**Kick-off: wireless motion-capture control glove, right hand**

Suppliers of hobby and school robot kits want a glove that drives their robot hands and walkers by radio. They ship it in the kit under their own name, and a school that breaks one expects to mend it. We plan 1,000 a year.

**What it must do**
- Follow the first segment of all five digits, from a flat hand to a tight fist, at up to two strokes a second. Report the tilt of the hand as well.
- Tell at least 15 positions apart on each digit.
- Take no more than 5 N from a finger to move. Survive a clench of 30 N on any one digit.
- Last 500,000 strokes per digit.

**What it must fit**
- Adult hands: knuckles about 21 mm apart, palm up to 210 mm round, fingers up to 65 mm and thumb up to 75 mm round at the first segment.
- The robots listen on Bluetooth 4.0.
- The supply is a 7.4 V lithium pack, and one charge lasts a school day of 8 hours.

**Limits**
- 220 g with the battery. Arms tire quickly.
- No more than 65 mm off the back of the hand.
- Indoor use on sweaty hands.
- Any broken mechanical part of one finger can be changed with a screwdriver and a small spanner, without taking the rest apart.

**Money**
- Works cost of 90 dollars or less. Tooling must be paid back in the first year at no more than 10 dollars a glove.

Processes and suppliers are open. Please come back with a layout, the load cases you designed for, and a plain verdict on each point above, including those you miss.

# The design

### What a finger does to the glove

Two load cases follow from the brief. In use, a finger gives 5 N and must overcome all the friction. In a clench it pulls 30 N, which must end in a solid stop and never reach a sensor. At two strokes a second, 500,000 strokes is only 70 hours of hard play, so wear matters from the start.

### Where to measure the curl

| Option | At the brief's limits | Verdict |
|---|---|---|
| Bend sensors in a cloth glove | Several glove sizes; wires over every knuckle; a tear ends the glove | Loses on repair |
| A potentiometer on each finger's pivot | 20 mm from mounting face to shaft end, across a 21 mm knuckle pitch; five sets of wires | No room |
| Rockers and pushrods to five potentiometers on one board | More joints, but no wire crosses one | Chosen |
| Frame in moulded plastic | Seven plate shapes at, say, 5,000 dollars a mould: 35 dollars a glove in year one | Loses on tooling |
| Frame in aluminium sheet | Deck and base rise from about 52 g to 118 g (x 2.7/1.19) | Loses on mass |
| Frame in 4 mm acrylic sheet | No tools, light, but brittle | Chosen |

Each finger wears a strap on a small saddle. A ball link pulls the nose of an upright rocker down, the rocker's top corner draws a pushrod forward, and the rod swings a crank on the sensor.

### One upright per finger, with the pull in its plane

A fork would add a second 4 mm plate and its gap inside each 21 mm pitch, so each rocker hangs on one side of one upright. To keep the pull from bending that upright sideways, the link's ball sits on the upright's side. Its centre is 5 mm from the rocker's mid-plane (2 + 3), and so is the upright's (4 + 1). A plumb pull therefore lies in the upright's own plane.

The pivot is a flanged 3 x 8 x 4 ball bearing. A plain hole worn by 0.1 mm in 4 mm of sheet would let the nose, 22 mm out, wander by about 0.5 mm. The bearing slips into an 8.03 mm seat and is bonded, because a press fit would stretch the acrylic.

### Stops for the clench

The rocker's tail lands on the deck at +27 degrees and its round nose meets the deck's front edge at -34 (thumb +23 and -28). With 30 N straight down, the edge pushes back with 30 x 18.2 / 12.8 = 43 N, which the pivot passes to the upright.

Upright overturning: 43 x 11 = 473 N mm. An M2.5 screw at 0.05 N m clamps with about 100 N (torque / 0.2d). With the 30 N pull, that resists 130 x 9.5 = 1,235 N mm. A spring washer takes up creep.

### From rocker to sensor

The top arm is 14 mm and the crank 10.4 mm, so the sensor turns about 1.35 times as far as the rocker at mid-stroke: some 86 degrees at the fingers and 71 at the thumb, out of 300. Centred in a jig, it never nears its own stops.

The danger is the dead centre. At the bent stop the little finger's rod is 37 degrees out of line with its crank. The sensor's greatest drag, 25 N mm, then needs 25 / (10.4 x sin 37) = 4 N in the rod and 4 x 11.6 / 18.2 = 2.5 N at the finger, with its link plumb.

An ordinary potentiometer lasts some 15,000 cycles, about two hours at full speed. The long-life version is rated for 1 million.

### Keeping the saddle upright

Two posts beside each ball of the saddle's link limit its swing to 38 degrees each way, and two light springs in a V keep the saddle facing forward. The thumb's link is the longest: a 5 N sideways pull at its far end, 41 mm away, presses a post with 5 x 41 / 4.2 = 49 N. A screw standing free in acrylic would bear that as a cantilever, so a steel anchor plate holds the outer ends of the posts at nine of the ten balls. The thumb's rocker goes without: its rear post comes through from the other side, where it carries the springs, and ends at the height where a plate would begin.

### Materials, and what each process asks

| Pieces | Material | Process | What it asks |
|---|---|---|---|
| Deck, base, uprights, rockers, cranks, saddles | Acrylic, 4 mm | Laser; then tapped, reamed or drilled | Flat shapes, most inner corners rounded, sheet sorted to 3.7 to 4.3 |
| Knobs | ABS | Injection moulding | One small tool, 5,000 a year; parted at the skirt |
| Pivot spacers | Brass C360 | Turning | Worked from one end, parted off |
| Anchor plates | Stainless 304, 0.8 mm | Stamping | Pierce, then blank; 9,000 a year |
| Springs | Stainless 304 wire, 0.3 mm | Coiling | Eyes over the posts |
| Finger, thumb and palm straps | Hook-and-loop fabric | Laser | Plain lengths |
| Battery tape | Foam | Die cutting | 40 x 20 |
| Board | FR4, 1.6 mm | Etched, placed, soldered | Parts on top only |

No screw wedges the acrylic: heads are flat underneath, and threads are cut. Bought: 20 ball links, rods, bearings, potentiometers, radio, battery, wrist strap and fasteners.

### Battery and leads

A battery on the forearm would need a strap of its own and a longer lead. Between base and deck, the 11 mm pack, 1 mm tape and the 1 mm wrist strap that crosses the base take 13 mm of a 14 mm gap. Whether the last 1 mm is enough for the pack's swelling has to be confirmed with its maker. Its two wires leave on the little finger's side, pass through a latching plug behind the frame, and end in a screw terminal. The pack is charged at the unplugged lead.

### Building it, and taking one finger off

1. Build each finger on its upright, and each crank with its pushrod.
2. Solder the sensors and press on the knobs.
3. Fit the board to the deck.
4. Fit each upright, then its crank, then join rod and rocker.
5. Add battery, base and straps, and join the plug last.

All five upright screws lie outside the base's outline. One finger comes off with the base in place: open its strap, undo the crank's screw from above and the upright's screw from below, and lift finger, rod and crank out together.

### Check against the brief

- **Flat hand to tight fist:** missed at the end. The nose drops 22 mm (thumb 17), less than a strap moves when the knuckle bends 90 degrees. The rocker reaches its stop and the strap skews. The rockers need longer noses, their length worked out from the strap's path into a fist, and the bent stop must still catch them at the present angle, short of the sensor's dead centre.
- **Hand tilt:** provided for by a motion chip on the board; to be tested.
- **15 positions:** to be tested. Crank play of 1.1 degrees and 0.12 mm in each rod ball add up to 3.3 degrees at the bent stop. That leaves about 25 on a finger and 20 on the thumb, before the play in the saddle link.
- **5 N to move:** to be tested. The sensor's drag takes 2.5 N with the link plumb; a leaning link, the springs and the ball joints add to it.
- **30 N clench:** missed if the pull is sideways, otherwise to be tested. The little finger's rod has only 1.6 mm before dead centre, and a deck that gives uses some of it. A full pull sideways on a post is the weak spot, above all at the thumb's rocker, where the posts stand free: 30 x 41 / 4.2 = 293 N is far more than an M2 screw bears in bending, and 30 x 25 = 750 N mm would bend the link's own M2 rod where it enters the upper socket, 25 mm from the saddle's ball. Posts and link must both be sized for this load, with every post held at both ends and enough swing left for a fist.
- **500,000 strokes at two a second:** to be tested. The sensors are rated for twice that; the nylon sockets and springs have no rating.
- **Hand sizes:** met. The four finger pivots stand 21 to 22 mm apart across the hand; laps are about 36 mm on the finger, 50 on the thumb and 80 on the palm.
- **Bluetooth 4.0 and 7.4 V:** met by the radio module and the pack.
- **8 hours:** to be tested; 500 mAh / 40 mA = 12.5 hours.
- **220 g:** missed. The pieces add up to about 234 g, without the small parts on the board. The standoffs between base and deck are aluminium, as brass ones would add 4 g. At least 14 g must come off, plus the weight of those small parts and whatever the longer noses and the stronger posts and links add. The base and the brass balls and spacers come first, at about 20 and 12 g; the 32 g pack can shrink only as far as the 8-hour trial allows, and the deck stays at 4 mm, since 3 mm would bend (4/3)^3 = 2.4 times as far in a clench.
- **65 mm height:** met, 58 mm from the wrist strap under the base to the screw heads on the cranks.
- **Sweat:** missed. The bearings are stainless, since ordinary ones would rust beside a sweaty hand; the plated fasteners will rust first, so they must become stainless too.
- **Repair:** missed for the knobs, otherwise to be tested. A finger is held by two screws, but has to lift out close past its neighbours; a bearing comes with its rocker. A worn sensor needs a soldering iron. A knob is pressed on in a jig, so a way to change one with the brief's two tools has to be found.
- **Cost:** not costed. Laser-cut sheet, a single mould, bought ball links and one board serve it. Nor is the tooling limit shown to be kept: 10 x 1,000 = 10,000 dollars must cover the knob's mould, the anchor plate's press tool and the tape's die, which have to be priced.

### Open points

The model that follows has none of these changes yet.

- Holding up its release: the reach into a fist, the strength of the posts and links, the plated fasteners, the change of a knob, and the weight.
- To be settled during trials: every point marked "to be tested" above.
- Still to be worked out: the cost, the tooling, and the room for the pack to swell.

design.py (build123d, millimetres) builds the pieces and their assembly, and ends with product, the parts list, where each made piece names the folder of its shop programs. Its other words: bodies: what moves as one, the first standing still; joins: how the copies of a body hold; joints: a tree, each at 0 in the pose drawn; stops: copies that meet at the end of a range; loops: pins that close a linkage; springs: their two ends; cables: drawn only; order: each copy with the way it comes from, and how far; show: about six seconds of the product at work; stands: false if it is held, hung or bolted down; in_place: wound, tied or threaded where it sits; yearly: how many are made in a year; spec: the ratings, loads, sizes and flows of such a product; drives: what moves each axis. Part 1 of 2:

FILE: design.py
"""Wireless motion-capture glove for a right hand: five finger linkages, each turning a potentiometer on one board."""
from collections import defaultdict, namedtuple
from math import acos, atan2, cos, degrees, hypot, radians, sin, sqrt, tan

from build123d import *


# Levels. x runs across the hand toward the little finger, y from the board's rear edge toward the fingertips.
SHEET = 4                       # all acrylic pieces: cast sheet, bought sorted to 3.7 to 4.3
BOARD_T = 1.6
M3_NUT_T, WASHER_T = 2.4, 0.5
BASE_Z = 44                     # underside of the base; the straps hang below it
BATTERY_GAP = 14
BASE_TOP = BASE_Z + SHEET
DECK_Z = BASE_TOP + BATTERY_GAP
DECK_TOP = DECK_Z + SHEET
BOARD_Z = DECK_TOP + M3_NUT_T   # the board lies on two nuts
BOARD_TOP = BOARD_Z + BOARD_T

# Holes
M2_CLEAR, M3_CLEAR, BOARD_HOLE = 2.4, 3.4, 3.2
M2_CLOSE = 2.1                  # for the balls' screws, and for the posts in the anchor plates
POST_D, PIVOT_D = 2, 3          # machine screws in tapped holes: a cut thread puts no wedge load on the acrylic

# Frame: outlines as (x, y, corner radius)
DECK_REAR = [(-52, 20.5, 2), (-38.5, 20.5, 1), (-38.5, -0.5, 8), (37, -0.5, 8)]
DECK_WAIST = [(-42, 50.5, 1), (-45.5, 47, 1)]
# Its front has a step for each finger, whose edge stops the rocker's nose: corners as (across from the pivot, back from that edge, radius).
# The middle and ring steps are narrowed to clear their neighbours' spring posts, and the middle and index steps widened beside their slots
DECK_STEPS = {"little": [(12.3, 0, 3), (-14, 0, 0.5)], "ring": [(8.8, 2.3, 1), (6.5, 0, 1), (-14, 0, 0.5)],
              "middle": [(7.7, 2, 1), (5.7, 0, 1), (-8, 0, 1), (-9.8, 1.8, 1)], "index": [(11.9, 0, 0.5), (-9.8, 0, 3)], "thumb": [(11.6, 0, 1), (-3, 0, 1)]}
BASE_OUTLINE = [(-42, 1, 3), (37, 1, 8), (40, 61, 4), (28.5, 61, 4), (26, 54, 3), (-19, 54, 3), (-23, 68, 4), (-37, 68, 4),
                (-40, 54, 6), (-42, 40, 6)]
BOARD_OUTLINE = [(-38, 0, 8), (37, 0, 8), (39.5, 38.5, 2), (7, 58.5, 2), (-10.5, 58.5, 2), (-38, 45, 1)]
BOARD_STUDS = [(-34, 26.5), (33, 19.5)]
FRONT_POSTS = [(-28.5, 64), (33.5, 56)]     # the four screws under the base have pan heads: a countersunk head would wedge the acrylic
SPARE_HOLE = (-4.3, 4)
RING_VIAS, RING_VIA, RING_VIA_R = 8, 0.4, 2.3      # small plated holes in the spare hole's ring
DECK_WINDOW, DECK_WINDOW_BACK = (8, 5), 17.5    # behind each finger rocker
STUD_L, STUD_IN = 18, 6.5       # each stud's lower end is in a standoff

# Upright, in the plane of its linkage: x forward, y up, origin on the pivot
PIVOT_H = 11
UPRIGHT_OUTLINE = [(-9.5, -PIVOT_H, 0), (-9.5, 5.5, 8), (5.5, 5.5, 7), (9.5, -PIVOT_H, 0)]
TAB_W, TAB_L, TAB_PITCH, TAB_PLAY, SHEET_PLAY = 3.5, 3.6, 11, 0.3, 0.5
UPRIGHT_SCREW, UPRIGHT_SCREW_HOLE, SPRING_WASHER_T = (2.5, 10), 2.7, 0.6    # M2.5, tightened to 0.05 N m; its captive spring washer takes up creep
SQUARE_NUT, NUT_PLAY, NUT_SLOT_H, NUT_RELIEF_R, SCREW_SLOT_H = (5, 5, 1.6), 0.2, 2.8, 0.5, 6.4
PIVOT_GAP = 1                   # between rocker and upright

# Rocker: origin on the pivot, nose along x, top corner along y
# nose: its length; raised, bent: its angle at the two stops; link: between the saddle link's balls; girth: the strap's radius
Digit = namedtuple("Digit", "nose raised bent link girth")
FINGER, THUMB = Digit(22, 27, -34, 32, 9), Digit(20, 23, -28, 41, 11.5)
TOP_ARM, TOP_R = 14, 3
NOSE_R, NOSE_DROP, THROAT_R = 8, 0.5, 1     # the nose leaves 2 of wall outside the posts' threads
TAIL_X = (-11.5, -7.5)          # the flat that comes down on the deck
BELLY = [(-2.5, -7.2, 1), (1, -8, 1), (10, -2.5, 2)]
BEARING_BORE, BEARING_D, BEARING_W, FLANGE_D, FLANGE_T = 3, 8, 4, 9.5, 0.9     # standard F693, whose flange keeps the rocker on
BEARING_INNER_D, SHIELD_D, SHIELD_SUNK = 4.4, 7, 0.2
BEARING_SEAT, BEARING_LEAD_IN = 8.03, 8.6               # a slip fit, bonded with epoxy, so the acrylic carries no hoop stress
SPACER_D, SPACER_BORE, SPACER_EDGE = 5, 3.1, 0.3        # from the upright to the inner ring
SPACER_FOOT_D, SPACER_FOOT_T = 10, 0.5                  # spreads the pivot's moment on the upright, and clears a rocker of the thickest sheet
SPACER_L = PIVOT_GAP + SHEET + FLANGE_T - BEARING_W
RELIEF_W, RELIEF_END = 1.6, 9   # slit above the seat

# Anchor plate and its two posts, measured from the ball's screw; the plate carries the posts' outer ends
POST_PITCH, POST_OFFSET = 9.6, 1.5
ANCHOR_POSTS = [(-POST_PITCH / 2, POST_OFFSET), (POST_PITCH / 2, POST_OFFSET)]
ANCHOR_CORNERS = [(0, -1), *ANCHOR_POSTS[::-1]]
ANCHOR_T, ANCHOR_R, ANCHOR_TURN = 0.8, 2.4, 18
STOP_POST_L, SPRING_POST_L, THUMB_POST_L = 12, 14, 16
STOP_POST_OUT, SPRING_POST_OUT = STOP_POST_L - SHEET, SPRING_POST_L - SHEET     # run in until the tip is flush with the far face
THUMB_POST_OUT = (THUMB_POST_L - SHEET) / 2             # holds the springs outside and stops the link inside

# Ball links: standard M2 links with 4.8 balls, as sold for models
BALL_D, BALL_L, BALL_BORE = 4.8, 6, 2.05
BALL_H = BALL_L / 2             # the centre over the foot
BALL_NECK_D, COLLAR_D, COLLAR_T = 3.2, 4.4, 0.5
SEAT_PLAY, MOUTH_D = 0.12, 4.6
SOCKET_L, EYE_D, EYE_T = 15.6, 7, 2
NECK_W, SHANK_D, HEX_AF, HEX_L = 3.6, 3.7, 3.9, 5
ROD_L, THUMB_ROD_L, SOCKET_THREAD = 12, 20, 6.5         # the rod cuts a tight thread in the nylon, which holds length and clocking with the sockets apart
BALL_SCREW_L, ANCHOR_SCREW_L = 14, 16                   # both stand two pitches or more out of the locknut
LOCKNUT_HEX, LOCKNUT_NYLON = 2, 0.8
SWING, LEAN, TWIST = 38, 8, 12  # each way from the middle: between the posts, sideways, about the link; toward the anchor plate it can lean 22
STRAIGHT, CURLED = (23, -27, -8), (-31, 22, -32)        # nose, link's swing and saddle's swing on an open hand and in a fist

# Sensor, knob and crank, measured from the board's top
POT_W, POT_FRONT, POT_BACK, POT_H = 9.5, 4.85, 6.5, 6.8     # standard 9 mm upright potentiometer
POT_PINS = [(-7.5, y) for y in (-2.5, 0, 2.5)]
POT_LUGS = [(0, y) for y in (-4.75, 4.75)]
PIN_HOLE, LUG_HOLE, PIN_DROP = 1, 1.8, 3
POT_BUSH_D, POT_BUSH_H = 7, 2
SHAFT_D, SHAFT_TOP, SHAFT_SLIT = 6, 20, 1       # standard split 6 mm shaft with 18 teeth
KNURL_TEETH, KNURL_DEPTH, KNURL_L = 18, 0.3, 6
KNOB_Z, KNOB_H = 7.5, 14.5
KNOB_PRESS, KNOB_GRIP, KNOB_ENTRY_D, KNOB_RECESS_H = 0.2, 5, 6.5, 3     # the bore tapers to a seat that squeezes the knurl
SKIRT_D, SKIRT_H, KNOB_FOOT_D, KNOB_TOP_D, KNOB_RECESS_D = 14, 2, 13, 10.5, 10
KNOB_ROOF = KNOB_Z + KNOB_H - SHAFT_TOP         # it rests on the shaft's end
SPIGOT_HOLE, SPIGOT_H, PEG_HOLE, PEG_H, PEG_AT = 4.4, 2.5, 1.5, 1.5, 4.1      # the spigot centres the crank and the peg drives it
KEY_PLAY, KEY_LEAD_IN = 0.04, 0.3               # in drilled holes: about 1 degree of backlash, even with the screw loose
CRANK_R, CRANK_HUB_R, CRANK_TIP_R = 10.4, 5.5, 3.5      # a little over 10, so that the stroke ends clear of both the knob and the dead centre
CRANK_Z = BOARD_TOP + KNOB_Z + KNOB_H
CRANK_SCREW_D, CRANK_SCREW_L, CRANK_PILOT = 2.2, 6, 1.75

# Saddle: origin on its ball's screw
SADDLE_R, SADDLE_RISE, SADDLE_DEPTH, SADDLE_W = 8, 0.5, 15, 16
STRAP_SLOT_W, STRAP_SLOT_DROP = 3, 10.5

# The fingers' eight are one part and the thumb's two another, listed under a name for each length
SPRING_D, SPRING_WIRE = 2.8, 0.3
FINGER_SPRING, THUMB_SPRING = (21, 52), (30, 82)
SPRINGS = {"Spring A": (*FINGER_SPRING, 30), "Spring B": (*FINGER_SPRING, 31.5), "Spring C": (*FINGER_SPRING, 35),
           "Thumb spring A": (*THUMB_SPRING, 38.5), "Thumb spring B": (*THUMB_SPRING, 41)}
FINGER_EYES, THUMB_EYES, SADDLE_EYE = (4.4, 8.35), (1.55, 4.45), 8.55      # how far from the acrylic their eyes hang

# Straps, in their cut lengths. A run is a list of (straight length, bend angle, inner radius); a course is the middle line's corners as (x, z, radius).
STRAP_T, FINGER_STRAP_W, PALM_STRAP_W, WRIST_STRAP_W = 1, 10, 12, 20
FINGER_STRAP_L, THUMB_STRAP_L, PALM_STRAP_L, WRIST_STRAP_L = 112, 136, 305, 330     # 25 or more of lap on a finger of 76 girth, 60 on a hand of 230
STRAP_SAG = 0.1                 # its curve across the saddle's thickness
STRAP_LIE = 0.1                 # between the hook and the loop face where they lap
STRAP_LAYER, STRAP_FOLD, STRAP_FLAT = STRAP_T + STRAP_LIE, 1.5, 1.2
STRAP_FIRST = 240               # round the finger, before the half turn that passes through the saddle and the half turn that laps
STRAP_OVER = SHEET + STRAP_T / 2        # across the base's top; the courses are measured from its underside
PALM_AT, PALM_SLOT_X, PALM_W, PALM_H, PALM_R = (-1, 44), 33.5, 88, 30, 13         # round an adult's palm
PALM_X, PALM_Z = (PALM_W + STRAP_T) / 2, -PALM_H - STRAP_T / 2
PALM_COURSE = [(-PALM_X, PALM_Z + PALM_R + 2, 0), (-PALM_X, PALM_Z, PALM_R), (PALM_X, PALM_Z, PALM_R), (PALM_X, -6, 10),
               (PALM_SLOT_X, -1.5, STRAP_FOLD), (PALM_SLOT_X, STRAP_OVER, STRAP_FOLD), (-PALM_SLOT_X, STRAP_OVER, STRAP_FOLD), (-PALM_SLOT_X, -1.5, STRAP_FOLD),
               (-PALM_X - STRAP_LAYER, -6, 10), (-PALM_X - STRAP_LAYER, PALM_Z - STRAP_LAYER, PALM_R + STRAP_LAYER), (0, PALM_Z - STRAP_LAYER, 0)]
WRIST_Y, WRIST_SLOTS_X, WRIST_SKEW = 16, (-26.5, 25.5), 10      # 4 or more of acrylic round each slot
WRIST_UNDER, WRIST_Z = -3.2, STRAP_T / 2 + STRAP_LAYER - BASE_Z    # it passes below the base's screw heads
WRIST_COURSE = [(-45, -21, 8), (-45, WRIST_UNDER, 5), (WRIST_SLOTS_X[0], WRIST_UNDER, STRAP_FOLD), (WRIST_SLOTS_X[0], STRAP_OVER, STRAP_FOLD),
                (WRIST_SLOTS_X[1], STRAP_OVER, STRAP_FOLD), (WRIST_SLOTS_X[1], WRIST_UNDER, STRAP_FOLD), (35, WRIST_UNDER, 6), (35, WRIST_Z, 24),
                (-17, WRIST_Z, 10)]      # from the buckle's fixed bar to its free one
BUCKLE_BAR_D, BUCKLE_PITCH, BUCKLE_CHEEK, BUCKLE_AT = 2.4, 7, (2.3, 4), 0.58    # BUCKLE_AT: how far along from the course's first corner to its last
BUCKLE_BEND_R, EYE_LAP = (BUCKLE_BAR_D + STRAP_T) / 2 + STRAP_LIE, 5            # the strap's fixed end is welded back on itself

# Parts on the board
RADIO, RADIO_AT = (27, 13, 0.8), (-5.4, 31.5)
RADIO_PADS = [1.5 * k - 11.8 for k in range(13)]
TERMINAL, TERMINAL_AT, TERMINAL_PITCH, TERMINAL_HOLE, TERMINAL_ENTRY_H = (10.2, 7.4, 10), (-12.3, 4.2), 5, 1.3, 3
TERMINAL_SCREW, TERMINAL_WELL = (2.5, 3.6), 2.5      # M2.5, down on the wire
TERMINAL_POLES = [(s * TERMINAL_PITCH / 2, 0) for s in (-1, 1)]
ISP_AT, ISP_PITCH = (26.8, 19.9), 2.54      # standard 6-pin AVR programming header, left empty
SWITCH_AT, SWITCH_PITCH, SWITCH_LUGS = (4, 3.4), 2, 8.2
USB_AT = (34.3, 9.5)             # standard USB Micro-B socket, mouth at the edge

# Battery and its lead
BATTERY, BATTERY_AT, TAPE, TAPE_R = (52, 30, 11), (-2, 21), (40, 20, 1), 1
PLUG, RECEPTACLE, PLUG_IN = (17, 4.4, 5.6), (12.5, 6.4, 7.6), 5.5
PLUG_AT, PLUG_TURN, PLUG_PITCH = (16, -16.8, DECK_Z - 6), -5, 2.5       # standard JST SM pair, two poles
WIRE_D = 1.8

# The five linkages as the hand holds them. fan: turn about z; side: where the upright and the balls lie;
# nose: the rocker's angle; link: (swing, lean, twist) on the rocker; saddle: the same on the link;
# rod: the pushrod's length, set so that it stays 35 degrees or more out of line with the crank, which leaves room for the deck to give, and clear of the knob.
Finger = namedtuple("Finger", "name kind pivot fan side sensor nose link saddle rod")
FINGERS = [
    Finger("thumb", THUMB, (-56, 32.2), 35, 1, (-29, 13.5), 21, (-26, -1, -6), (-9, 7, 0), 31.5),
    Finger("index", FINGER, (-35, 72.2), 4.5, -1, (-25.5, 41.5), 17, (-19, 0, -9), (-5, 2, -7), 32.5),
    Finger("middle", FINGER, (-14, 81.3), 1.5, -1, (-6.5, 49.5), 1, (-17, 5, -9), (-2, -3, -7), 33.2),
    Finger("ring", FINGER, (7.3, 75.7), -1.5, -1, (13, 43), -24, (13, 5, 2), (-12, -5, -6), 33.5),
    Finger("little", FINGER, (29.5, 65.5), -4.5, -1, (32, 33), -17, (11, 1, -7), (-14, 1, -5), 32.5),
]

BELOW = (Align.CENTER, Align.CENTER, Align.MAX)
ABOVE = (Align.CENTER, Align.CENTER, Align.MIN)
FLIP = Rot(180, 0, 0)


def turned(point, angle):
    x, y, a = *point, radians(angle)
    return x * cos(a) - y * sin(a), x * sin(a) + y * cos(a)


def rounded_outline(corners):
    """A polygon of (x, y, radius) with each corner rounded."""
    with BuildSketch() as outline:
        Polygon(*[c[:2] for c in corners], align=None)
        for x, y, radius in corners:
            if radius:
                fillet(outline.vertices().sort_by_distance((x, y, 0))[0], radius)
    face = outline.face()
    return face if face.normal_at().Z > 0 else -face


def tangent(a, ra, b, rb):
    """The ends of the line that touches two circles, on the right of the way from a to b."""
    way = degrees(atan2(b[1] - a[1], b[0] - a[0]) - acos((ra - rb) / hypot(b[0] - a[0], b[1] - a[1])))
    return [(c[0] + turned((r, 0), way)[0], c[1] + turned((r, 0), way)[1]) for c, r in ((a, ra), (b, rb))]


def linkage_plane(finger):
    """On the pivot in the rocker's middle plane: x forward, y up, z toward the little finger."""
    return Pos(*finger.pivot, DECK_TOP + PIVOT_H) * Rot(0, 0, finger.fan) * Plane.YZ.location


def nose_centre(kind):
    x, y = turned((0, -NOSE_DROP), ANCHOR_TURN)
    return kind.nose + x, y


def deck_step(finger):
    """The corners of the deck's edge ahead of this pivot, where the nose meets it at its bent stop."""
    edge = turned(nose_centre(finger.kind), finger.kind.bent)[0] - NOSE_R
    corners = [(turned((across, edge - back), finger.fan), radius) for across, back, radius in DECK_STEPS[finger.name]]
    return [(finger.pivot[0] + x, finger.pivot[1] + y, radius) for (x, y), radius in corners]


def rocker_posts(nose):
    """The rear and the front post, which the saddle link swings between."""
    return [(nose + x, y) for x, y in (turned((x, -y), ANCHOR_TURN) for x, y in ANCHOR_POSTS)]


# ---------------------------------------------------------------- frame

def make_base():
    with BuildPart() as base:
        with BuildSketch():
            add(rounded_outline(BASE_OUTLINE))
            for xs, y, width in ((WRIST_SLOTS_X, WRIST_Y, WRIST_STRAP_W), ((PALM_AT[0] - PALM_SLOT_X, PALM_AT[0] + PALM_SLOT_X), PALM_AT[1], PALM_STRAP_W)):
                with Locations(*[(x, y) for x in xs]):
                    RectangleRounded(STRAP_SLOT_W, width + 1.5, 0.7, mode=Mode.SUBTRACT)  # strap slots
        extrude(amount=SHEET)
        with Locations(*BOARD_STUDS):
            Hole(M3_CLEAR / 2)
        with Locations(*FRONT_POSTS):
            Hole(M2_CLEAR / 2)
    return base.part


def make_deck():
    thumb, *fingers = FINGERS
    with BuildPart() as deck:
        with BuildSketch():
            add(rounded_outline([*DECK_REAR, *[corner for finger in fingers[::-1] for corner in deck_step(finger)], *DECK_WAIST, *deck_step(thumb)]))
            for finger in FINGERS:
                along = Pos(*finger.pivot) * Rot(0, 0, finger.fan + 90)
                with Locations(along * Pos(0, -finger.side * (SHEET + PIVOT_GAP))):
                    Circle(UPRIGHT_SCREW_HOLE / 2, mode=Mode.SUBTRACT)
                    with GridLocations(TAB_PITCH, 0, 2, 1):
                        RectangleRounded(TAB_W + TAB_PLAY, SHEET + SHEET_PLAY, 0.3, mode=Mode.SUBTRACT)
                if finger is not thumb:
                    with Locations(along * Pos(-DECK_WINDOW_BACK, 0)):
                        RectangleRounded(*DECK_WINDOW, 0.5, mode=Mode.SUBTRACT)
        extrude(amount=SHEET)
        with Locations(*BOARD_STUDS):
            Hole(M3_CLEAR / 2)
        with Locations(*FRONT_POSTS):
            Hole(M2_CLEAR / 2)
    return deck.part


def make_upright():
    pocket_w, pocket_h = SQUARE_NUT[0] + NUT_PLAY, SQUARE_NUT[2] + NUT_PLAY
    with BuildPart() as upright:
        with BuildSketch():
            add(rounded_outline(UPRIGHT_OUTLINE))
            with Locations((0, -PIVOT_H - TAB_L)), GridLocations(TAB_PITCH, 0, 2, 1):
                add(rounded_outline([(-TAB_W / 2, 0, 0.8), (TAB_W / 2, 0, 0.8), (TAB_W / 2, TAB_L, 0), (-TAB_W / 2, TAB_L, 0)]))
            with Locations((0, -PIVOT_H)):  # cross slot for the screw and its trapped nut, whose ledges run out into round reliefs
                RectangleRounded(UPRIGHT_SCREW_HOLE, 2 * SCREW_SLOT_H, 0.8, mode=Mode.SUBTRACT)
                with Locations((0, NUT_SLOT_H)):
                    Rectangle(pocket_w, pocket_h, align=(Align.CENTER, Align.MIN), mode=Mode.SUBTRACT)
                    with Locations((0, NUT_RELIEF_R)), GridLocations(pocket_w, 0, 2, 1):
                        Circle(NUT_RELIEF_R, mode=Mode.SUBTRACT)
        extrude(amount=SHEET)
        Hole(PIVOT_D / 2)  # tapped
    return upright.part


def make_pivot_spacer():
    with BuildPart() as spacer:
        Cylinder(SPACER_D / 2, SPACER_L, align=ABOVE)
        chamfer(spacer.edges().group_by(Axis.Z)[-1], SPACER_EDGE)
        Cylinder(SPACER_FOOT_D / 2, SPACER_FOOT_T, align=ABOVE)
        Hole(SPACER_BORE / 2)
    return spacer.part


# ---------------------------------------------------------------- linkages

def rocker(kind, flange_up, seat=BEARING_SEAT):
    """The tail's flat stops on the deck when the finger is raised; the nose meets the deck's edge when it is bent."""
    top, head, throat = (0, TOP_ARM), nose_centre(kind), BELLY[-1][1]
    tail = [(x, -(PIVOT_H + x * sin(radians(kind.raised))) / cos(radians(kind.raised))) for x in TAIL_X]
    brow, back = tangent(head, NOSE_R, top, TOP_R), tangent(top, TOP_R, tail[0], 0)
    with BuildPart() as part:
        with BuildSketch() as outline:
            add(rounded_outline([(*tail[0], 0.5), (*tail[1], 1), *BELLY, (head[0], throat, 0), (*brow[0], 0), (*brow[1], 0), (*back[0], 0)]))
            with Locations(top):
                Circle(TOP_R)
            with Locations(head):
                Circle(NOSE_R)
            fillet(outline.vertices().sort_by_distance((head[0] - NOSE_R, throat, 0))[0], THROAT_R)
            SlotCenterPoint((0, RELIEF_END / 2), (0, RELIEF_END - RELIEF_W / 2), RELIEF_W, mode=Mode.SUBTRACT)
        extrude(amount=SHEET)
        with Locations(Pos(0, 0, SHEET) if flange_up else FLIP):
            CounterSinkHole(seat / 2, BEARING_LEAD_IN / 2, counter_sink_angle=90)
        with Locations(top, (kind.nose, 0)):
            Hole(M2_CLOSE / 2)
        with Locations(*rocker_posts(kind.nose)):
            Hole(POST_D / 2)  # tapped
    return part.part


def make_finger_rocker():
    return rocker(FINGER, flange_up=True)


def make_thumb_rocker():
    return rocker(THUMB, flange_up=False)


def make_crank():
    side = tangent((0, 0), CRANK_HUB_R, (CRANK_R, 0), CRANK_TIP_R)
    with BuildPart() as crank:
        with BuildSketch():
            Polygon(*side, *[(x, -y) for x, y in side[::-1]], align=None)
            Circle(CRANK_HUB_R)
            with Locations((CRANK_R, 0)):
                Circle(CRANK_TIP_R)
        extrude(amount=SHEET)
        Hole(SPIGOT_HOLE / 2)
        with Locations((CRANK_R, 0)):
            Hole(M2_CLOSE / 2)
        with Locations((PEG_AT, 0)):  # blind, from below
            Cylinder(PEG_HOLE / 2, PEG_H + KEY_LEAD_IN, align=ABOVE, mode=Mode.SUBTRACT)
    return crank.part


def make_knob():
    floor, seat_r = KNOB_H - KNOB_ROOF, (SHAFT_D - KNOB_PRESS) / 2
    with BuildPart() as knob:
        with BuildSketch(Plane.XZ):
            add(rounded_outline([(0, floor, 0), (seat_r, floor, 0), (seat_r, floor - KNOB_GRIP, 0), (KNOB_ENTRY_D / 2, KNOB_RECESS_H, 0.3),
                                 (KNOB_RECESS_D / 2 - 0.3, KNOB_RECESS_H, 0.6), (KNOB_RECESS_D / 2, 0, 0), (SKIRT_D / 2, 0, 0),
                                 (SKIRT_D / 2 - 0.1, SKIRT_H, 0.3), (KNOB_FOOT_D / 2, SKIRT_H, 0), (KNOB_TOP_D / 2, KNOB_H, 0.4), (0, KNOB_H, 0)]))
        revolve(axis=Axis.Z)
        for x, hole, height in ((0, SPIGOT_HOLE, SPIGOT_H), (PEG_AT, PEG_HOLE, PEG_H)):
            with Locations((x, 0, KNOB_H)):
                Cylinder((hole - KEY_PLAY) / 2, height, align=ABOVE)
            chamfer(knob.edges(Select.LAST).group_by(Axis.Z)[-1], KEY_LEAD_IN)
        with Locations((0, 0, floor)):
            Cone(CRANK_PILOT / 2 - 0.03, CRANK_PILOT / 2 + 0.03, KNOB_ROOF + SPIGOT_H, align=ABOVE, mode=Mode.SUBTRACT)
    return knob.part


def make_saddle():
    half, bottom = SADDLE_W / 2, -SADDLE_DEPTH
    with BuildPart() as saddle:
        with BuildSketch() as outline:
            with BuildLine():
                crown = CenterArc((0, SADDLE_RISE), SADDLE_R, 15, 165)
                Polyline(crown @ 1, (-half, bottom), (half - 0.5, bottom))
                TangentArc(crown @ 0, (half - 0.5, bottom), tangent=-(crown % 0))
            make_face()
            fillet(outline.vertices().group_by(Axis.Y)[0], 2.5)
            with Locations((0, -STRAP_SLOT_DROP)):
                RectangleRounded(FINGER_STRAP_W + 0.8, STRAP_SLOT_W, 0.5, mode=Mode.SUBTRACT)
        extrude(amount=SHEET)
        Hole(M2_CLOSE / 2)
        with Locations(*ANCHOR_POSTS):
            Hole(POST_D / 2)  # tapped
    return saddle.part


def make_anchor_plate():
    with BuildPart() as plate:
        with BuildSketch():
            Polygon(*ANCHOR_CORNERS, align=None)
            offset(amount=ANCHOR_R, kind=Kind.ARC)
        extrude(amount=ANCHOR_T)
        with Locations((0, 0), *ANCHOR_POSTS):
            Hole(M2_CLOSE / 2)
    return plate.part


def make_ball():
    """A collar on a neck at each side leaves the eye room to lean."""
    with BuildPart() as ball:
        with Locations((0, 0, BALL_H)):
            Sphere(BALL_D / 2)
        Cylinder(BALL_NECK_D / 2, BALL_L, align=ABOVE)
        with Locations((0, 0, 0), (0, 0, BALL_L - COLLAR_T)):
            Cylinder(COLLAR_D / 2, COLLAR_T, align=ABOVE)
        Hole(BALL_BORE / 2)
    return ball.part


def make_socket():
    """The eye lies round the origin, the shank along x."""
    hexagon = SOCKET_L - HEX_L
    with BuildPart() as socket:
        with BuildSketch(Plane.XY.offset(-EYE_T / 2)) as plan:
            Circle(EYE_D / 2)
            Rectangle(hexagon, NECK_W, align=(Align.MIN, Align.CENTER))
            fillet(plan.vertices().filter_by_position(Axis.X, 1, EYE_D / 2 - 0.1), 2)
        extrude(amount=EYE_T)
        fillet(socket.edges().filter_by(Plane.XY).filter_by(lambda e: e.center().X < hexagon - 0.1), 0.45)
        with Locations(Plane.YZ.offset(EYE_D / 2)):
            Cone(EYE_T / 2 - 0.15, SHANK_D / 2, hexagon - EYE_D / 2, align=ABOVE)
        with BuildSketch(Plane.YZ.offset(hexagon)):
            RegularPolygon(HEX_AF / 2, 6, major_radius=False)
        extrude(amount=HEX_L)
        Sphere((BALL_D + SEAT_PLAY) / 2, mode=Mode.SUBTRACT)
        lip = sqrt((BALL_D + SEAT_PLAY) ** 2 - MOUTH_D ** 2) / 2
        with Locations(Pos(0, 0, lip), FLIP * Pos(0, 0, lip)):  # lead-in
            Cone(MOUTH_D / 2, MOUTH_D / 2 + EYE_T / 2 - lip, EYE_T / 2 - lip, align=ABOVE, mode=Mode.SUBTRACT)
        with Locations(Plane.YZ.offset(SOCKET_L)):
            Hole(2 / 2, SOCKET_THREAD)  # M2
    return socket.part


def spring(name):
    """The coils as a plain tube, with an eye at each end."""
    length, mean = SPRINGS[name][-1], SPRING_D - SPRING_WIRE
    with BuildPart() as coil:
        with BuildSketch(Plane.XY.offset(mean - SPRING_WIRE / 3)):
            Circle(SPRING_D / 2)
            Circle(SPRING_D / 2 - SPRING_WIRE, mode=Mode.SUBTRACT)
        extrude(amount=length - 2 * (mean - SPRING_WIRE / 3))
        with BuildSketch(Plane.XZ):
            with Locations((0, mean / 2), (0, length - mean / 2)):
                Circle(SPRING_D / 2)
                Circle(SPRING_D / 2 - SPRING_WIRE, mode=Mode.SUBTRACT)
        extrude(amount=SPRING_WIRE / 2, both=True)
        with Locations(*[(0, 0, z) for z in (mean, length - mean)]):
            Box(SPRING_D - SPRING_WIRE, SPRING_WIRE, SPRING_WIRE / 2)
    return coil.part


def make_spring_a():
    return spring("Spring A")


def make_spring_b():
    return spring("Spring B")


def make_spring_c():
    return spring("Spring C")


def make_thumb_spring_a():
    return spring("Thumb spring A")


def make_thumb_spring_b():
    return spring("Thumb spring B")


# ---------------------------------------------------------------- straps

def heading(a, b):
    return degrees(atan2(b[1] - a[1], b[0] - a[0]))


def run_along(course):
    """The run that follows a course from its first point to its last."""
    run, used = [], 0
    for a, b, c in zip(course, course[1:], [*course[2:], None]):
        angle = (heading(b, c) - heading(a, b) + 180) % 360 - 180 if c else 0
        reach = b[2] * tan(radians(abs(angle) / 2))
        run.append((hypot(b[0] - a[0], b[1] - a[1]) - used - reach, angle, b[2] - STRAP_T / 2))
        used = reach
    return run


def cut_to(length, run):
    """The run, with the straight tail that makes up the cut length."""
    return [*run, (length - sum(straight + radians(abs(angle)) * (radius + STRAP_T / 2) for straight, angle, radius in run), 0, 0)]


def strap(run, width, start=Location()):
    """A tape whose right-hand face starts at this place in the XZ plane, along x; a positive bend turns left."""
    with BuildPart() as tape:
        with BuildSketch(Plane.XZ * start):
            with BuildLine():
                ends = []
                for left in (0, STRAP_T):
                    at, way = Vector(0, left), 0
                    for straight, angle, radius in run:
                        if straight:
                            at = PolarLine(at, straight, way) @ 1
                        if angle:
                            at, way = JernArc(at, turned((1, 0), way), radius + (STRAP_T - left if angle > 0 else left), angle) @ 1, way + angle
                    ends.append(at)
                Line((0, 0), (0, STRAP_T))
                Line(*ends)
            make_face()
        extrude(amount=width / 2, both=True)
    return tape.part


def digit_run(girth, length):
    return cut_to(length, [(STRAP_FLAT, STRAP_FIRST, girth - STRAP_LAYER / 2), (STRAP_FLAT, 180, girth), (STRAP_FLAT, 180, girth + STRAP_LAYER / 2)])


FINGER_STRAP_RUN, THUMB_STRAP_RUN = digit_run(FINGER.girth, FINGER_STRAP_L), digit_run(THUMB.girth, THUMB_STRAP_L)
PALM_STRAP_RUN = cut_to(PALM_STRAP_L, run_along(PALM_COURSE)[:-1])

# The buckle's middle on the wrist strap's course, x toward its fixed bar and y outward
BUCKLE_FRAME = Pos(Vector(WRIST_COURSE[0][:2]) * (1 - BUCKLE_AT) + Vector(WRIST_COURSE[-1][:2]) * BUCKLE_AT) * Rot(0, 0, heading(WRIST_COURSE[-1], WRIST_COURSE[0]))


def make_finger_strap():
    return strap(FINGER_STRAP_RUN, FINGER_STRAP_W)


def make_thumb_strap():
    return strap(THUMB_STRAP_RUN, FINGER_STRAP_W)


def make_palm_strap():
    return strap(PALM_STRAP_RUN, PALM_STRAP_W)


def make_wrist_strap():
    """A cinch strap, origin under the base: an eye round the buckle's fixed bar, over the base, round the wrist, and back on itself from the free bar.
    It slants back round the heel of the thumb."""
    ease = 3 * BUCKLE_BEND_R    # the bend that lays a returning end down again
    over = degrees(acos((ease - BUCKLE_BEND_R + STRAP_LAYER) / (ease + BUCKLE_BEND_R)))
    ramp, wrap, ease = (ease + BUCKLE_BEND_R) * sin(radians(over)), BUCKLE_BEND_R - STRAP_T / 2, ease - STRAP_T / 2
    fixed, free = ((*tuple((BUCKLE_FRAME * Pos(s * BUCKLE_PITCH / 2, 0)).position)[:2], 0) for s in (1, -1))
    *loop, (last, _, _) = run_along([fixed, *WRIST_COURSE, free])
    (_, corner, corner_r), (under, bend, radius) = loop[-2:]
    run = cut_to(WRIST_STRAP_L, [(EYE_LAP, -over, ease), (0, 180 + over, wrap), *loop, (last, 180 + over, wrap), (0, -over, ease),
                                 (last - ramp, -bend, radius + STRAP_LAYER), (under, -corner, corner_r + STRAP_LAYER)])
    start = BUCKLE_FRAME * Pos(BUCKLE_PITCH / 2 + ramp + EYE_LAP, STRAP_LAYER + STRAP_T / 2) * Rot(0, 0, 180)
    half = WRIST_STRAP_W / 2
    with BuildPart() as cinch:
        add(strap(run, 2 * (WRIST_STRAP_W + WRIST_SKEW), start))
        with BuildSketch(Plane.YZ):
            edge = [(0, 2 * SHEET), (0, -2), (-WRIST_SKEW, WRIST_COURSE[0][1] - 4), (-WRIST_SKEW, -BASE_Z - 2 * STRAP_LAYER)]
            Polygon(*[(y - half, z) for y, z in edge], *[(y + half, z) for y, z in edge[::-1]], align=None)
        extrude(amount=PALM_W, both=True, mode=Mode.INTERSECT)
    return cinch.part


def make_buckle():
    """A ring of two cheeks and two round bars, which lie along y."""
    (cheek_w, cheek_h), inside = BUCKLE_CHEEK, WRIST_STRAP_W + 0.4
    with BuildPart() as buckle:
        with Locations(*[(0, s * (inside + cheek_w) / 2) for s in (-1, 1)]):
            Box(BUCKLE_PITCH + cheek_h, cheek_w, cheek_h)
        fillet(buckle.edges(), 0.9)
        with GridLocations(BUCKLE_PITCH, 0, 2, 1):
            Cylinder(BUCKLE_BAR_D / 2, inside + cheek_w, rotation=(90, 0, 0))
    return buckle.part


# ---------------------------------------------------------------- board and electrics

def make_board():
    with BuildPart() as board:
        with BuildSketch():
            add(rounded_outline(BOARD_OUTLINE))
        extrude(amount=BOARD_T)
        with Locations(*BOARD_STUDS, SPARE_HOLE):
            Hole(BOARD_HOLE / 2)
        with Locations(SPARE_HOLE), PolarLocations(RING_VIA_R, RING_VIAS):
            Hole(RING_VIA / 2)
        with Locations(*[finger.sensor for finger in FINGERS]):
            with Locations(*POT_PINS):
                Hole(PIN_HOLE / 2)
            with Locations(*POT_LUGS):
                Hole(LUG_HOLE / 2)
        with Locations(TERMINAL_AT), Locations(*TERMINAL_POLES):
            Hole(TERMINAL_HOLE / 2)
        with Locations(ISP_AT), GridLocations(ISP_PITCH, ISP_PITCH, 2, 3):
            Hole(PIN_HOLE / 2)
        with Locations(SWITCH_AT):
            with GridLocations(SWITCH_PITCH, 0, 3, 1):
                Hole(0.8 / 2)
            with GridLocations(SWITCH_LUGS, 0, 2, 1):
                Hole(1.5 / 2)
    return board.part


def make_potentiometer():
    with BuildPart() as pot:
        with BuildSketch():
            with Locations(((POT_FRONT - POT_BACK) / 2, 0)):
                RectangleRounded(POT_FRONT + POT_BACK, POT_W, 1)
        extrude(amount=POT_H)
        with Locations((0, 0, POT_H)):
            Cylinder(POT_BUSH_D / 2, POT_BUSH_H, align=ABOVE)
        with Locations((0, 0, POT_H + POT_BUSH_H)):
            Hole((SHAFT_D + 0.06) / 2, POT_H + POT_BUSH_H - 2)
        with Locations(*POT_PINS):
            with Locations((0, 0, -PIN_DROP)):
                Box(0.3, 0.8, PIN_DROP + 3, align=ABOVE)
            with Locations((-0.15, 0, 3)):
                Box(1.5, 0.8, 0.3, align=(Align.MIN, Align.CENTER, Align.MAX))
        with Locations(*[(x, y, -PIN_DROP) for x, y in POT_LUGS]):
            Box(1.5, 0.5, PIN_DROP + POT_H - 1, align=ABOVE)
    return pot.part


def make_sensor_shaft():
    teeth = [turned((SHAFT_D / 2 - KNURL_DEPTH * (k % 2), 0), 180 * k / KNURL_TEETH) for k in range(2 * KNURL_TEETH)]
    with BuildPart() as shaft:
        with Locations((0, 0, 2)):
            Cylinder(SHAFT_D / 2, SHAFT_TOP - KNURL_L - 4, align=ABOVE)
            Cylinder(SHAFT_D / 2 - KNURL_DEPTH - 0.1, SHAFT_TOP - KNURL_L - 2, align=ABOVE)
        with BuildSketch(Plane.XY.offset(SHAFT_TOP - KNURL_L)):
            Polygon(*teeth, align=None)
        extrude(amount=KNURL_L)
        with Locations((0, 0, SHAFT_TOP)):
            Box(2 * SHAFT_D, SHAFT_SLIT, KNURL_L + 1, align=BELOW, mode=Mode.SUBTRACT)
    return shaft.part


def make_radio_module():
    length, width, thick = RADIO
    with BuildPart() as radio:
        Box(*RADIO, align=ABOVE)
        with Locations(*[(x, s * width / 2) for x in RADIO_PADS for s in (-1, 1)]):
            Hole(0.3)
        with Locations((-length / 2 + 1.5, 0)), GridLocations(0, ISP_PITCH, 1, 4):
            Hole(0.45)
        with BuildSketch(Plane.XY.offset(thick)):
            with Locations((-9.5, 0)), GridLocations(0, 1.3, 1, 8):
                Rectangle(1.1, 0.6)
            with Locations((3.6, -0.2)), GridLocations(2.1, 1.4, 3, 3):
                Rectangle(1.1, 0.6)
        extrude(amount=0.5)
    return radio.part


def make_radio_chip():
    with BuildPart() as chip:
        Box(6, 6, 0.9, align=ABOVE)
    return chip.part


def make_radio_crystal():
    with BuildPart() as can:
        with BuildSketch():
            RectangleRounded(3.2, 2.5, 0.3)
        extrude(amount=0.8)
    return can.part


def make_radio_antenna():
    """The meander on the module's end."""
    pitch, track, reach = 1.2, 0.55, 3.2
    with BuildPart() as antenna:
        with BuildSketch():
            with GridLocations(0, pitch, 1, 10):
                Rectangle(reach + track, track)
            with Locations(*[((-1) ** k * reach / 2, (k - 4) * pitch) for k in range(9)]):
                Rectangle(track, pitch)
        extrude(amount=0.1)
    return antenna.part


def make_terminal_block():
    width, depth, height = TERMINAL
    with BuildPart() as block:
        with BuildSketch(Plane.YZ):
            Polygon((-depth / 2, 0), (depth / 2, 0), (depth / 2, 6), (depth / 2 - 1.2, height), (-depth / 2 + 1.2, height), (-depth / 2, 6), align=None)
        extrude(amount=width / 2, both=True)
        with Locations(*TERMINAL_POLES):
            Cylinder(0.5, PIN_DROP, align=BELOW)
            with Locations((0, 0, height)):
                CounterBoreHole(TERMINAL_SCREW[0] / 2, 1.9, TERMINAL_WELL, height - TERMINAL_ENTRY_H)
            with Locations((0, -depth / 2, TERMINAL_ENTRY_H)):
                Box(3, 5.5, 2.8, align=(Align.CENTER, Align.MIN, Align.CENTER), mode=Mode.SUBTRACT)
        with Locations((0, 0, height)):
            Box(0.5, depth, 0.6, align=BELOW, mode=Mode.SUBTRACT)
    return block.part


def make_terminal_screw():
    return pan_screw(*TERMINAL_SCREW, 3.6, 1.8)


def make_battery():
    with BuildPart() as pack:
        Box(*BATTERY, align=BELOW)
        fillet(pack.edges(), 2.5)
    return pack.part


def make_battery_tape():
    with BuildPart() as tape:
        with BuildSketch():
            RectangleRounded(*TAPE[:2], TAPE_R)
        extrude(amount=TAPE[2])
    return tape.part


def make_plug():
    """The half on the terminal's lead, with the latch; it mates at the origin, along x."""
    with BuildPart() as plug:
        with Locations((-PLUG[0] / 2 + PLUG_IN, 0)):
            Box(*PLUG)
        with Locations((-PLUG[0] + PLUG_IN + 1.5, 0)):
            Box(3, PLUG[1] + 1.6, PLUG[2] + 2)
        with BuildSketch():
            y = -PLUG[1] / 2
            Polygon((-3.5, y), (-3.5, y - 1.8), (-8, y - 2.2), (-8, y - 3.4), (3.2, y - 3.2), (3.9, y - 2.4), (3.2, y - 1.15), (2.2, y - 1.15),
                    (2.2, y - 2.1), (-1.8, y - 2), (-1.8, y), align=None)
        extrude(amount=2, both=True)
        with Locations(Plane.YZ.offset(PLUG_IN - PLUG[0])), GridLocations(0, PLUG_PITCH, 1, 2):
            Box(2.2, 2.1, 4, align=ABOVE, mode=Mode.SUBTRACT)
    return plug.part


def make_receptacle():
    """The half on the battery's lead, with the latch's tooth and two shallow recesses."""
    length, width, height = RECEPTACLE
    with BuildPart() as shell:
        Box(*RECEPTACLE, align=(Align.MIN, Align.CENTER, Align.CENTER))
        with BuildSketch():
            Polygon((0.3, -width / 2), (2.1, -width / 2 - 0.8), (2.1, -width / 2), align=None)
        extrude(amount=1.5, both=True)
        with Locations((length - 0.6, 0)):
            Box(1.2, width + 1.6, height + 1.6)
        with Locations(*[(length - 4.2, 0, s * height / 2) for s in (-1, 1)]):
            Box(4.6, 4, 1.6, mode=Mode.SUBTRACT)
        Box(PLUG_IN, PLUG[1] + 0.1, PLUG[2] + 0.1, align=(Align.MIN, Align.CENTER, Align.CENTER), mode=Mode.SUBTRACT)
        with Locations(Plane.YZ.offset(length)), GridLocations(0, PLUG_PITCH, 1, 2):
            Box(2.2, 2.1, 4, align=BELOW, mode=Mode.SUBTRACT)
    return shell.part


# ---------------------------------------------------------------- standard parts

def pan_screw(d, length, head_d, head_h):
    """A cross-recessed pan head and a blunt end; origin under the head."""
    with BuildPart() as screw:
        with BuildSketch(Plane.XZ):
            add(rounded_outline([(0, -length, 0), (0.38 * d, -length, 0), (d / 2, 0.12 * d - length, 0), (d / 2, 0, 0), (head_d / 2, 0, 0),
                                 (head_d / 2, head_h, 0.55 * head_h), (0, head_h, 0)]))
        revolve(axis=Axis.Z)
        for plane in (Plane.XZ, Plane.YZ):
            with BuildSketch(plane):
                Polygon((-0.3 * head_d, head_h), (-0.08 * head_d, 0.3 * head_h), (0.08 * head_d, 0.3 * head_h), (0.3 * head_d, head_h), align=None)
            extrude(amount=0.07 * head_d, both=True, mode=Mode.SUBTRACT)
    return screw.part


def m2_screw(length):
    return pan_screw(2, length, 4, 1.6)


def m3_screw(length):
    return pan_screw(3, length, 5.6, 2.4)


def washer_screw(d, length):
    """A pan head on its captive spring washer; origin under the washer."""
    with BuildPart() as screw:
        with Locations((0, 0, SPRING_WASHER_T)):
            add(pan_screw(d, length, 2 * d, 2.1))
        Cylinder(d + 0.05, SPRING_WASHER_T, align=ABOVE)
    return screw.part


def tapping_screw(d, length):
    return pan_screw(d, length, 1.75 * d, 0.7 * d)


def nut(d, across, height, insert=0):
    with BuildPart() as part:
        with BuildSketch():
            RegularPolygon(across / 2, 6, major_radius=False)
        extrude(amount=height)
        with BuildSketch(Plane.XZ):
            Polygon((0, 0), (across / 2, 0), (across * 0.62, across * 0.08), (across * 0.62, height - across * 0.08), (across / 2, height), (0, height), align=None)
        revolve(axis=Axis.Z, mode=Mode.INTERSECT)
        if insert:
            with Locations((0, 0, height)):
                Cone(across * 0.475, across * 0.4, insert, align=ABOVE)
        Hole(d / 2)
    return part.part


def square_nut():
    with BuildPart() as part:
        Box(*SQUARE_NUT, align=ABOVE)
        Hole(UPRIGHT_SCREW[0] / 2)
    return part.part

def ring(bore, outside, length, align=ABOVE):
    with BuildPart() as part:
        Cylinder(outside / 2, length, align=align)
        Hole(bore / 2)
    return part.part


def flanged_ring():
    """The bearing's outer ring with its two shields; origin on the flange's outer face."""
    with BuildPart() as outer:
        Cylinder(BEARING_D / 2, BEARING_W, align=BELOW)
        chamfer(outer.edges().group_by(Axis.Z)[0], 0.15)
        Cylinder(FLANGE_D / 2, FLANGE_T, align=BELOW)
        with Locations((0, 0, 0), (0, 0, SHIELD_SUNK - BEARING_W)):
            Cylinder(SHIELD_D / 2, SHIELD_SUNK, align=BELOW, mode=Mode.SUBTRACT)
        Hole((BEARING_INNER_D + 0.05) / 2)
    return outer.part


def standoff(d, across):
    with BuildPart() as post:
        with BuildSketch():
            RegularPolygon(across / 2, 6, major_radius=False)
        extrude(amount=BATTERY_GAP)
        Hole(d / 2)
    return post.part


def threaded_rod(d, length):
    with BuildPart() as rod:
        Cylinder(d / 2, length, align=BELOW)
        chamfer(rod.edges().filter_by(GeomType.CIRCLE), 0.12 * d)
    return rod.part


# ---------------------------------------------------------------- where everything lies

places, bodies = defaultdict(list), defaultdict(list, frame=[])
joins, joints, loops, stops, springs, order = [], [], [], [], [], []


def put(piece, body, place):
    places[piece].append(place)
    bodies[body].append(copy := f"{piece}-{len(places[piece])}")
    return copy


def point(place, *at):
    return list((place * Pos(*at)).position) if at else list(place.position)


def way(place, *direction):
    return list(Vector(point(place, *direction)) - place.position)


def step(copies, place, direction, travel, **more):
    return {"put": copies if isinstance(copies, list) else [copies], "from": way(place, *direction), "travel": travel, **more}


UP, DOWN, HERE = (0, 0, 1), (0, 0, -1), Location()


def crank_angle(finger, nose):
    """The pushrod closes the loop: the crank's direction at this angle of the rocker."""
    ball = (linkage_plane(finger) * Rot(0, 0, nose) * Pos(0, TOP_ARM, finger.side * (SHEET / 2 + BALL_H))).position
    dx, dy, dz = ball.X - finger.sensor[0], ball.Y - finger.sensor[1], ball.Z - (CRANK_Z - BALL_H)
    reach = hypot(dx, dy)
    return degrees(atan2(dy, dx) + acos((CRANK_R ** 2 + reach ** 2 + dz ** 2 - finger.rod ** 2) / (2 * CRANK_R * reach)))


def swivel(swing, lean, twist):
    """In a frame whose x runs down the link and whose z is the ball's screw."""
    return Rot(0, 0, swing) * Rot(0, -lean, 0) * Rot(twist, 0, 0)


def swivel_range(pose):
    return {name: [-limit - now, limit - now] for name, limit, now in zip(("turn", "tilt", "lean"), (SWING, LEAN, TWIST), pose)}


def ball_link(name, eyes, balls):
    """Two bought ball ends on a threaded rod; balls: (body, place of its foot)."""
    length = (eyes[1].position - eyes[0].position).length
    piece, rod_l = ("Thumb rod", THUMB_ROD_L) if round(length) == THUMB.link else ("Link rod", ROD_L)
    ends = [[put("Ball socket", name, eye), put("Ball", body, foot)] for eye, (body, foot) in zip(eyes, balls)]
    rod = put(piece, name, eyes[0] * Pos((length + rod_l) / 2, 0) * Rot(0, 90, 0))
    order.append({"group": name, "steps": [{"put": ends[0]}, step(rod, eyes[0], (1, 0, 0), 8), step(ends[1], eyes[0], (1, 0, 0), 8)]})


def ball_bolt(body, head, plate=0):
    """An M2 screw whose head bears at this place, through a ball, the acrylic and any anchor plate, and its locknut."""
    return [step(put("Anchor screw" if plate else "Ball screw", body, head), head, UP, 18),
            step(put("Locknut", body, head * Pos(0, 0, -BALL_L - SHEET - plate) * FLIP), head, DOWN, 6)]


def linkage(finger):
    name, side, kind, nose, thumb = finger.name, finger.side, finger.kind, finger.kind.nose, finger.kind is THUMB
    rocker_body, crank_body, rod_body, link_body, saddle_body = (f"{name} {part}" for part in ("rocker", "crank", "pushrod", "link", "saddle"))
    plane = linkage_plane(finger)
    arm = plane * Rot(0, 0, finger.nose)
    facing = lambda place, s, x=0, y=0, out=0: place * Pos(x, y, s * (SHEET / 2 + out)) * (HERE if s > 0 else FLIP)

    # Pushrod, from the rocker's top corner to the crank's tip
    crank_at = Pos(*finger.sensor, BOARD_TOP) * Rot(0, 0, crank_angle(finger, finger.nose))
    crank_place = crank_at * Pos(0, 0, KNOB_Z + KNOB_H)
    top_foot, tip_foot = facing(arm, side, 0, TOP_ARM), crank_place * Pos(CRANK_R, 0) * FLIP
    top, tip = (Vector(point(foot, 0, 0, BALL_H)) for foot in (top_foot, tip_foot))
    along = (tip - top).normalized()
    level = along.cross(Vector(UP)).normalized()
    ball_link(rod_body, [Plane(top, along, level).location, Plane(tip, -along, level.cross(along)).location],
              [(rocker_body, top_foot), (crank_body, tip_foot)])

    # Saddle link, from the rocker's nose to the saddle
    nose_foot = facing(arm, side, nose, 0)
    upper = arm * Pos(nose, 0, side * (SHEET / 2 + BALL_H)) * Rot(0, 0, ANCHOR_TURN - 90) * swivel(*finger.link)
    lower = upper * Pos(kind.link, 0) * swivel(*finger.saddle) * Rot(0, 0, 90)
    seat = lower * Pos(0, 0, BALL_H + SHEET / 2)
    ball_link(link_body, [upper, upper * Pos(kind.link, 0) * Rot(0, 0, 180)], [(rocker_body, nose_foot), (saddle_body, facing(seat, -1))])

    # Rocker on its bearing, with the link and the posts that bound its swing
    rocker_copy = put("Thumb rocker" if thumb else "Finger rocker", rocker_body, arm * Pos(0, 0, -SHEET / 2))
    flange = facing(plane, -side, out=FLANGE_T)
    outer, inner = put("Bearing outer ring", rocker_body, flange), put("Bearing inner ring", "frame", flange)
    joins.append([outer, rocker_copy, "glue"])
    steps = [{"put": [rocker_copy]}, step([outer, inner], flange, UP, 6), step("@" + link_body, nose_foot, UP, 12)]
    rear, front = (facing(arm, s, *at) for s, at in zip((-1, side), rocker_posts(nose)))
    if thumb:
        steps += ball_bolt(rocker_body, facing(arm, -1, nose, 0))
        hook = put("Thumb post", rocker_body, rear * Pos(0, 0, THUMB_POST_OUT))
    else:
        steps.append(step(put("Anchor plate", rocker_body, nose_foot * Pos(0, 0, BALL_L) * Rot(0, 0, -ANCHOR_TURN)), nose_foot, UP, 5))
        steps += ball_bolt(rocker_body, facing(arm, -1, nose, 0, BALL_L + ANCHOR_T), ANCHOR_T)
        hook = put("Spring post", rocker_body, rear * Pos(0, 0, SPRING_POST_OUT))
    steps.append(step(put("Stop post", rocker_body, front * Pos(0, 0, STOP_POST_OUT)), front, UP, 14))

    # Saddle with its anchor plate; two springs run in a V from the rocker's rear post to the saddle's posts
    saddle = put("Saddle", saddle_body, seat * Pos(0, 0, -SHEET / 2))
    steps += [step(saddle, seat, UP, 3), step(put("Anchor plate", saddle_body, seat * Pos(0, 0, -SHEET / 2 - BALL_L - ANCHOR_T)), seat, DOWN, 3),
              *ball_bolt(saddle_body, facing(seat, -1, 0, 0, BALL_L + ANCHOR_T), ANCHOR_T)]
    for at, out, entry in zip(ANCHOR_POSTS, THUMB_EYES if thumb else FINGER_EYES, ((-1, 0, 0), DOWN)):
        face = facing(seat, -1, *at)
        a, b = Vector(point(rear, 0, 0, out)), Vector(point(face, 0, 0, SADDLE_EYE))
        piece = min(SPRINGS, key=lambda n: abs(SPRINGS[n][-1] - (b - a).length - SPRING_D + SPRING_WIRE))
        eyes = Plane((a + b) / 2, (b - a).cross(Vector(way(rear, *UP)) + Vector(way(face, *UP))), b - a).location
        coil = put(piece, link_body, eyes * Pos(0, 0, -SPRINGS[piece][-1] / 2))  # it hangs on its two posts alone, and is listed with the link
        springs.append({"copy": coil, "from": [rocker_body, list(a)], "to": [saddle_body, list(b)]})
        steps += [step(coil, seat, entry, 6), step(put("Spring post", saddle_body, face * Pos(0, 0, SPRING_POST_OUT)), face, UP, 16)]
    steps.append(step(hook, rear, UP, 18))

    # The pivot screw clamps the inner ring and the spacer to the upright's face
    stand = plane * Pos(0, 0, side * (SHEET + PIVOT_GAP))
    below = stand * Pos(0, -PIVOT_H) * Rot(-90, 0, 0)
    steps += [step(put("Pivot spacer", "frame", facing(stand, -side)), flange, DOWN, 4), step(put("Upright", "frame", stand * Pos(0, 0, -SHEET / 2)), flange, DOWN, 8),
              step(put("Pivot screw", "frame", flange), flange, UP, 12)]
    order.append({"group": name, "steps": steps})
    order.append({"group": crank_body, "steps": [{"put": [put("Crank", crank_body, crank_place)]}, step("@" + rod_body, HERE, DOWN, 6),
                                                 *ball_bolt(crank_body, crank_place * Pos(CRANK_R, 0, SHEET))]})

    # Sensor and knob, which goes on in a jig with the shaft centred and the peg at mid-stroke
    pot, shaft = put("Potentiometer", "frame", Pos(*finger.sensor, BOARD_TOP)), put("Sensor shaft", crank_body, crank_at)
    knob = put("Knob", crank_body, crank_at * Pos(0, 0, KNOB_Z))
    joins.extend([[pot, "Board-1", "solder"], [knob, shaft, "press"]])
    loop = Plane(point(seat, 0, -STRAP_SLOT_DROP - STRAP_SLOT_W / 2 + STRAP_SAG - kind.girth, 0), way(seat, *UP), way(seat, 0, 1, 0)).location
    along, up = turned((STRAP_FLAT, STRAP_LAYER / 2), STRAP_FIRST)  # from the first arc's centre to the second's
    band = put("Thumb strap" if thumb else "Finger strap", saddle_body,
               loop * Rot(0, STRAP_FIRST - 90, 0) * Pos(-STRAP_FLAT - along, 0, STRAP_LAYER / 2 - kind.girth - STRAP_T - up))
    joins.append([band, saddle, "tie"])  # threaded through the slot and closed on itself by hook and loop

    # One seat at a time: the upright into the deck, with its nut and screw; the crank on to the knob; the pushrod to the rocker
    fitting = [step("@" + name, HERE, UP, 60), step(put("Trapped nut", "frame", below * Pos(0, 0, NUT_SLOT_H)), flange, DOWN, 6),
               step(put("Upright screw", "frame", below * Pos(0, 0, -SHEET) * FLIP), HERE, DOWN, 12),
               step("@" + crank_body, HERE, UP, 15), step(put("Crank washer", crank_body, crank_place * Pos(0, 0, SHEET)), HERE, UP, 4),
               step(put("Crank screw", crank_body, crank_place * Pos(0, 0, SHEET + WASHER_T)), HERE, UP, 9),
               *ball_bolt(rocker_body, facing(arm, -side, 0, TOP_ARM))]

    sweep, across = [kind.bent - finger.nose, kind.raised - finger.nose], way(plane, *UP)
    joints.extend([
        # The thumb holds its saddle beside the palm, so its link swings to the middle and stays near plumb as the rocker comes down
        {"name": name, "type": "hinge", "on": "frame", "moves": rocker_body, "at": point(plane), "axis": across, "range": sweep, "holds_by": "hand",
         **({"after": {f"{link_body}.turn": -finger.link[0]}} if thumb else {})},
        {"name": f"{name} sensor", "type": "hinge", "on": "frame", "moves": crank_body, "at": point(crank_at), "axis": UP},  # uses 90 of its 300 degrees at most, so has no range here
        {"name": rod_body, "type": "ball", "on": rocker_body, "moves": rod_body, "at": list(top), "axis": across},
        {"name": link_body, "type": "ball", "on": rocker_body, "moves": link_body, "at": point(upper), "axis": across,
         "range": swivel_range(finger.link), "holds_by": "hand", **({"after": {name: -finger.nose}} if finger.nose < 0 else {})},
        {"name": saddle_body, "type": "ball", "on": link_body, "moves": saddle_body, "at": point(lower), "axis": way(lower, *UP),
         "range": swivel_range(finger.saddle), "holds_by": "hand"}])
    loops.append({"type": "ball", "between": [rod_body, crank_body], "at": list(tip), "axis": UP})
    stops.extend({"joint": name, "at": end, "between": [rocker_copy, "Deck-1"]} for end in sweep)
    return [pot, shaft], knob, fitting, band


sensors, knobs, fittings, bands = zip(*[linkage(finger) for finger in FINGERS])

RADIO_TOP, TERMINAL_PLACE = Pos(*RADIO_AT, BOARD_TOP + RADIO[2]), Pos(*TERMINAL_AT, BOARD_TOP)
PLUG_PLACE = Pos(*PLUG_AT) * Rot(0, 0, PLUG_TURN)
BUCKLE_PLACE = Pos(0, WRIST_Y - WRIST_SKEW, BASE_Z) * Plane.XZ.location * BUCKLE_FRAME * Pos(0, BUCKLE_BEND_R) * Rot(-90, 0, 0)
BATTERY_PLACE = Pos(*BATTERY_AT, DECK_Z - TAPE[2])


def lead(finish, *points):
    return {"d": WIRE_D, "finish": finish, "through": [["frame", list(at), list(direction)] for at, direction in points]}


def leads(finish, pole, layer, near, far):
    """One core: from the battery's end to the receptacle, and from the plug to its pole of the terminal."""
    z, east = layer * PLUG_PITCH / 2, way(PLUG_PLACE, 1, 0, 0)
    cell = (BATTERY[0] / 2, layer * PLUG_PITCH / 2 - 8, -BATTERY[2] / 2 + z)
    return [lead(finish, (point(BATTERY_PLACE, *cell), (1, 0, 0)), *far, (point(PLUG_PLACE, RECEPTACLE[0] + 1, 0, z), [-v for v in east]),
                 (point(PLUG_PLACE, RECEPTACLE[0] - 4, 0, z), [-v for v in east])),
            lead(finish, (point(TERMINAL_PLACE, pole[0], 1.5, TERMINAL_ENTRY_H), (0, -1, 0)), (point(TERMINAL_PLACE, pole[0], -4.5, TERMINAL_ENTRY_H), (0, -1, 0)), *near,
                 (point(PLUG_PLACE, PLUG_IN - PLUG[0] - 1, 0, z), east), (point(PLUG_PLACE, PLUG_IN - PLUG[0] + 4, 0, z), east))]


def gesture(bent, seconds):
    """The named fingers curl and the others straighten; each link hangs toward its finger, and the saddle rolls over the knuckle."""
    move = {}
    for finger in FINGERS:
        nose, swing, roll = CURLED if finger.name in bent.split() else STRAIGHT
        nose = min(max(nose, finger.kind.bent + 3), finger.kind.raised - 2)
        move |= {finger.name: nose - finger.nose, f"{finger.name} link.turn": swing - finger.link[0], f"{finger.name} saddle.turn": roll - finger.saddle[0]}
    return {"move": move, "seconds": seconds}


if __name__ == "__main__":
    socket, ball, rod, spacer = make_socket(), make_ball(), threaded_rod(2, ROD_L), make_pivot_spacer()
    finger_rocker, thumb_rocker, upright, crank, knob = make_finger_rocker(), make_thumb_rocker(), make_upright(), make_crank(), make_knob()
    saddle, anchor, band = make_saddle(), make_anchor_plate(), make_finger_strap()
    spring_a, spring_b, spring_c = make_spring_a(), make_spring_b(), make_spring_c()
    pot, shaft, terminal_screw, crystal = make_potentiometer(), make_sensor_shaft(), make_terminal_screw(), make_radio_crystal()
    outer_ring, inner_ring = flanged_ring(), ring(BEARING_BORE, BEARING_INNER_D, BEARING_W, BELOW)
    ball_screw, anchor_screw, post_screw, pivot_screw, base_screw = m2_screw(BALL_SCREW_L), m2_screw(ANCHOR_SCREW_L), m2_screw(8), m3_screw(10), m3_screw(8)
    stud, upright_screw = threaded_rod(3, STUD_L), washer_screw(*UPRIGHT_SCREW)
    stop_post, spring_post, thumb_post = (m2_screw(n) for n in (STOP_POST_L, SPRING_POST_L, THUMB_POST_L))
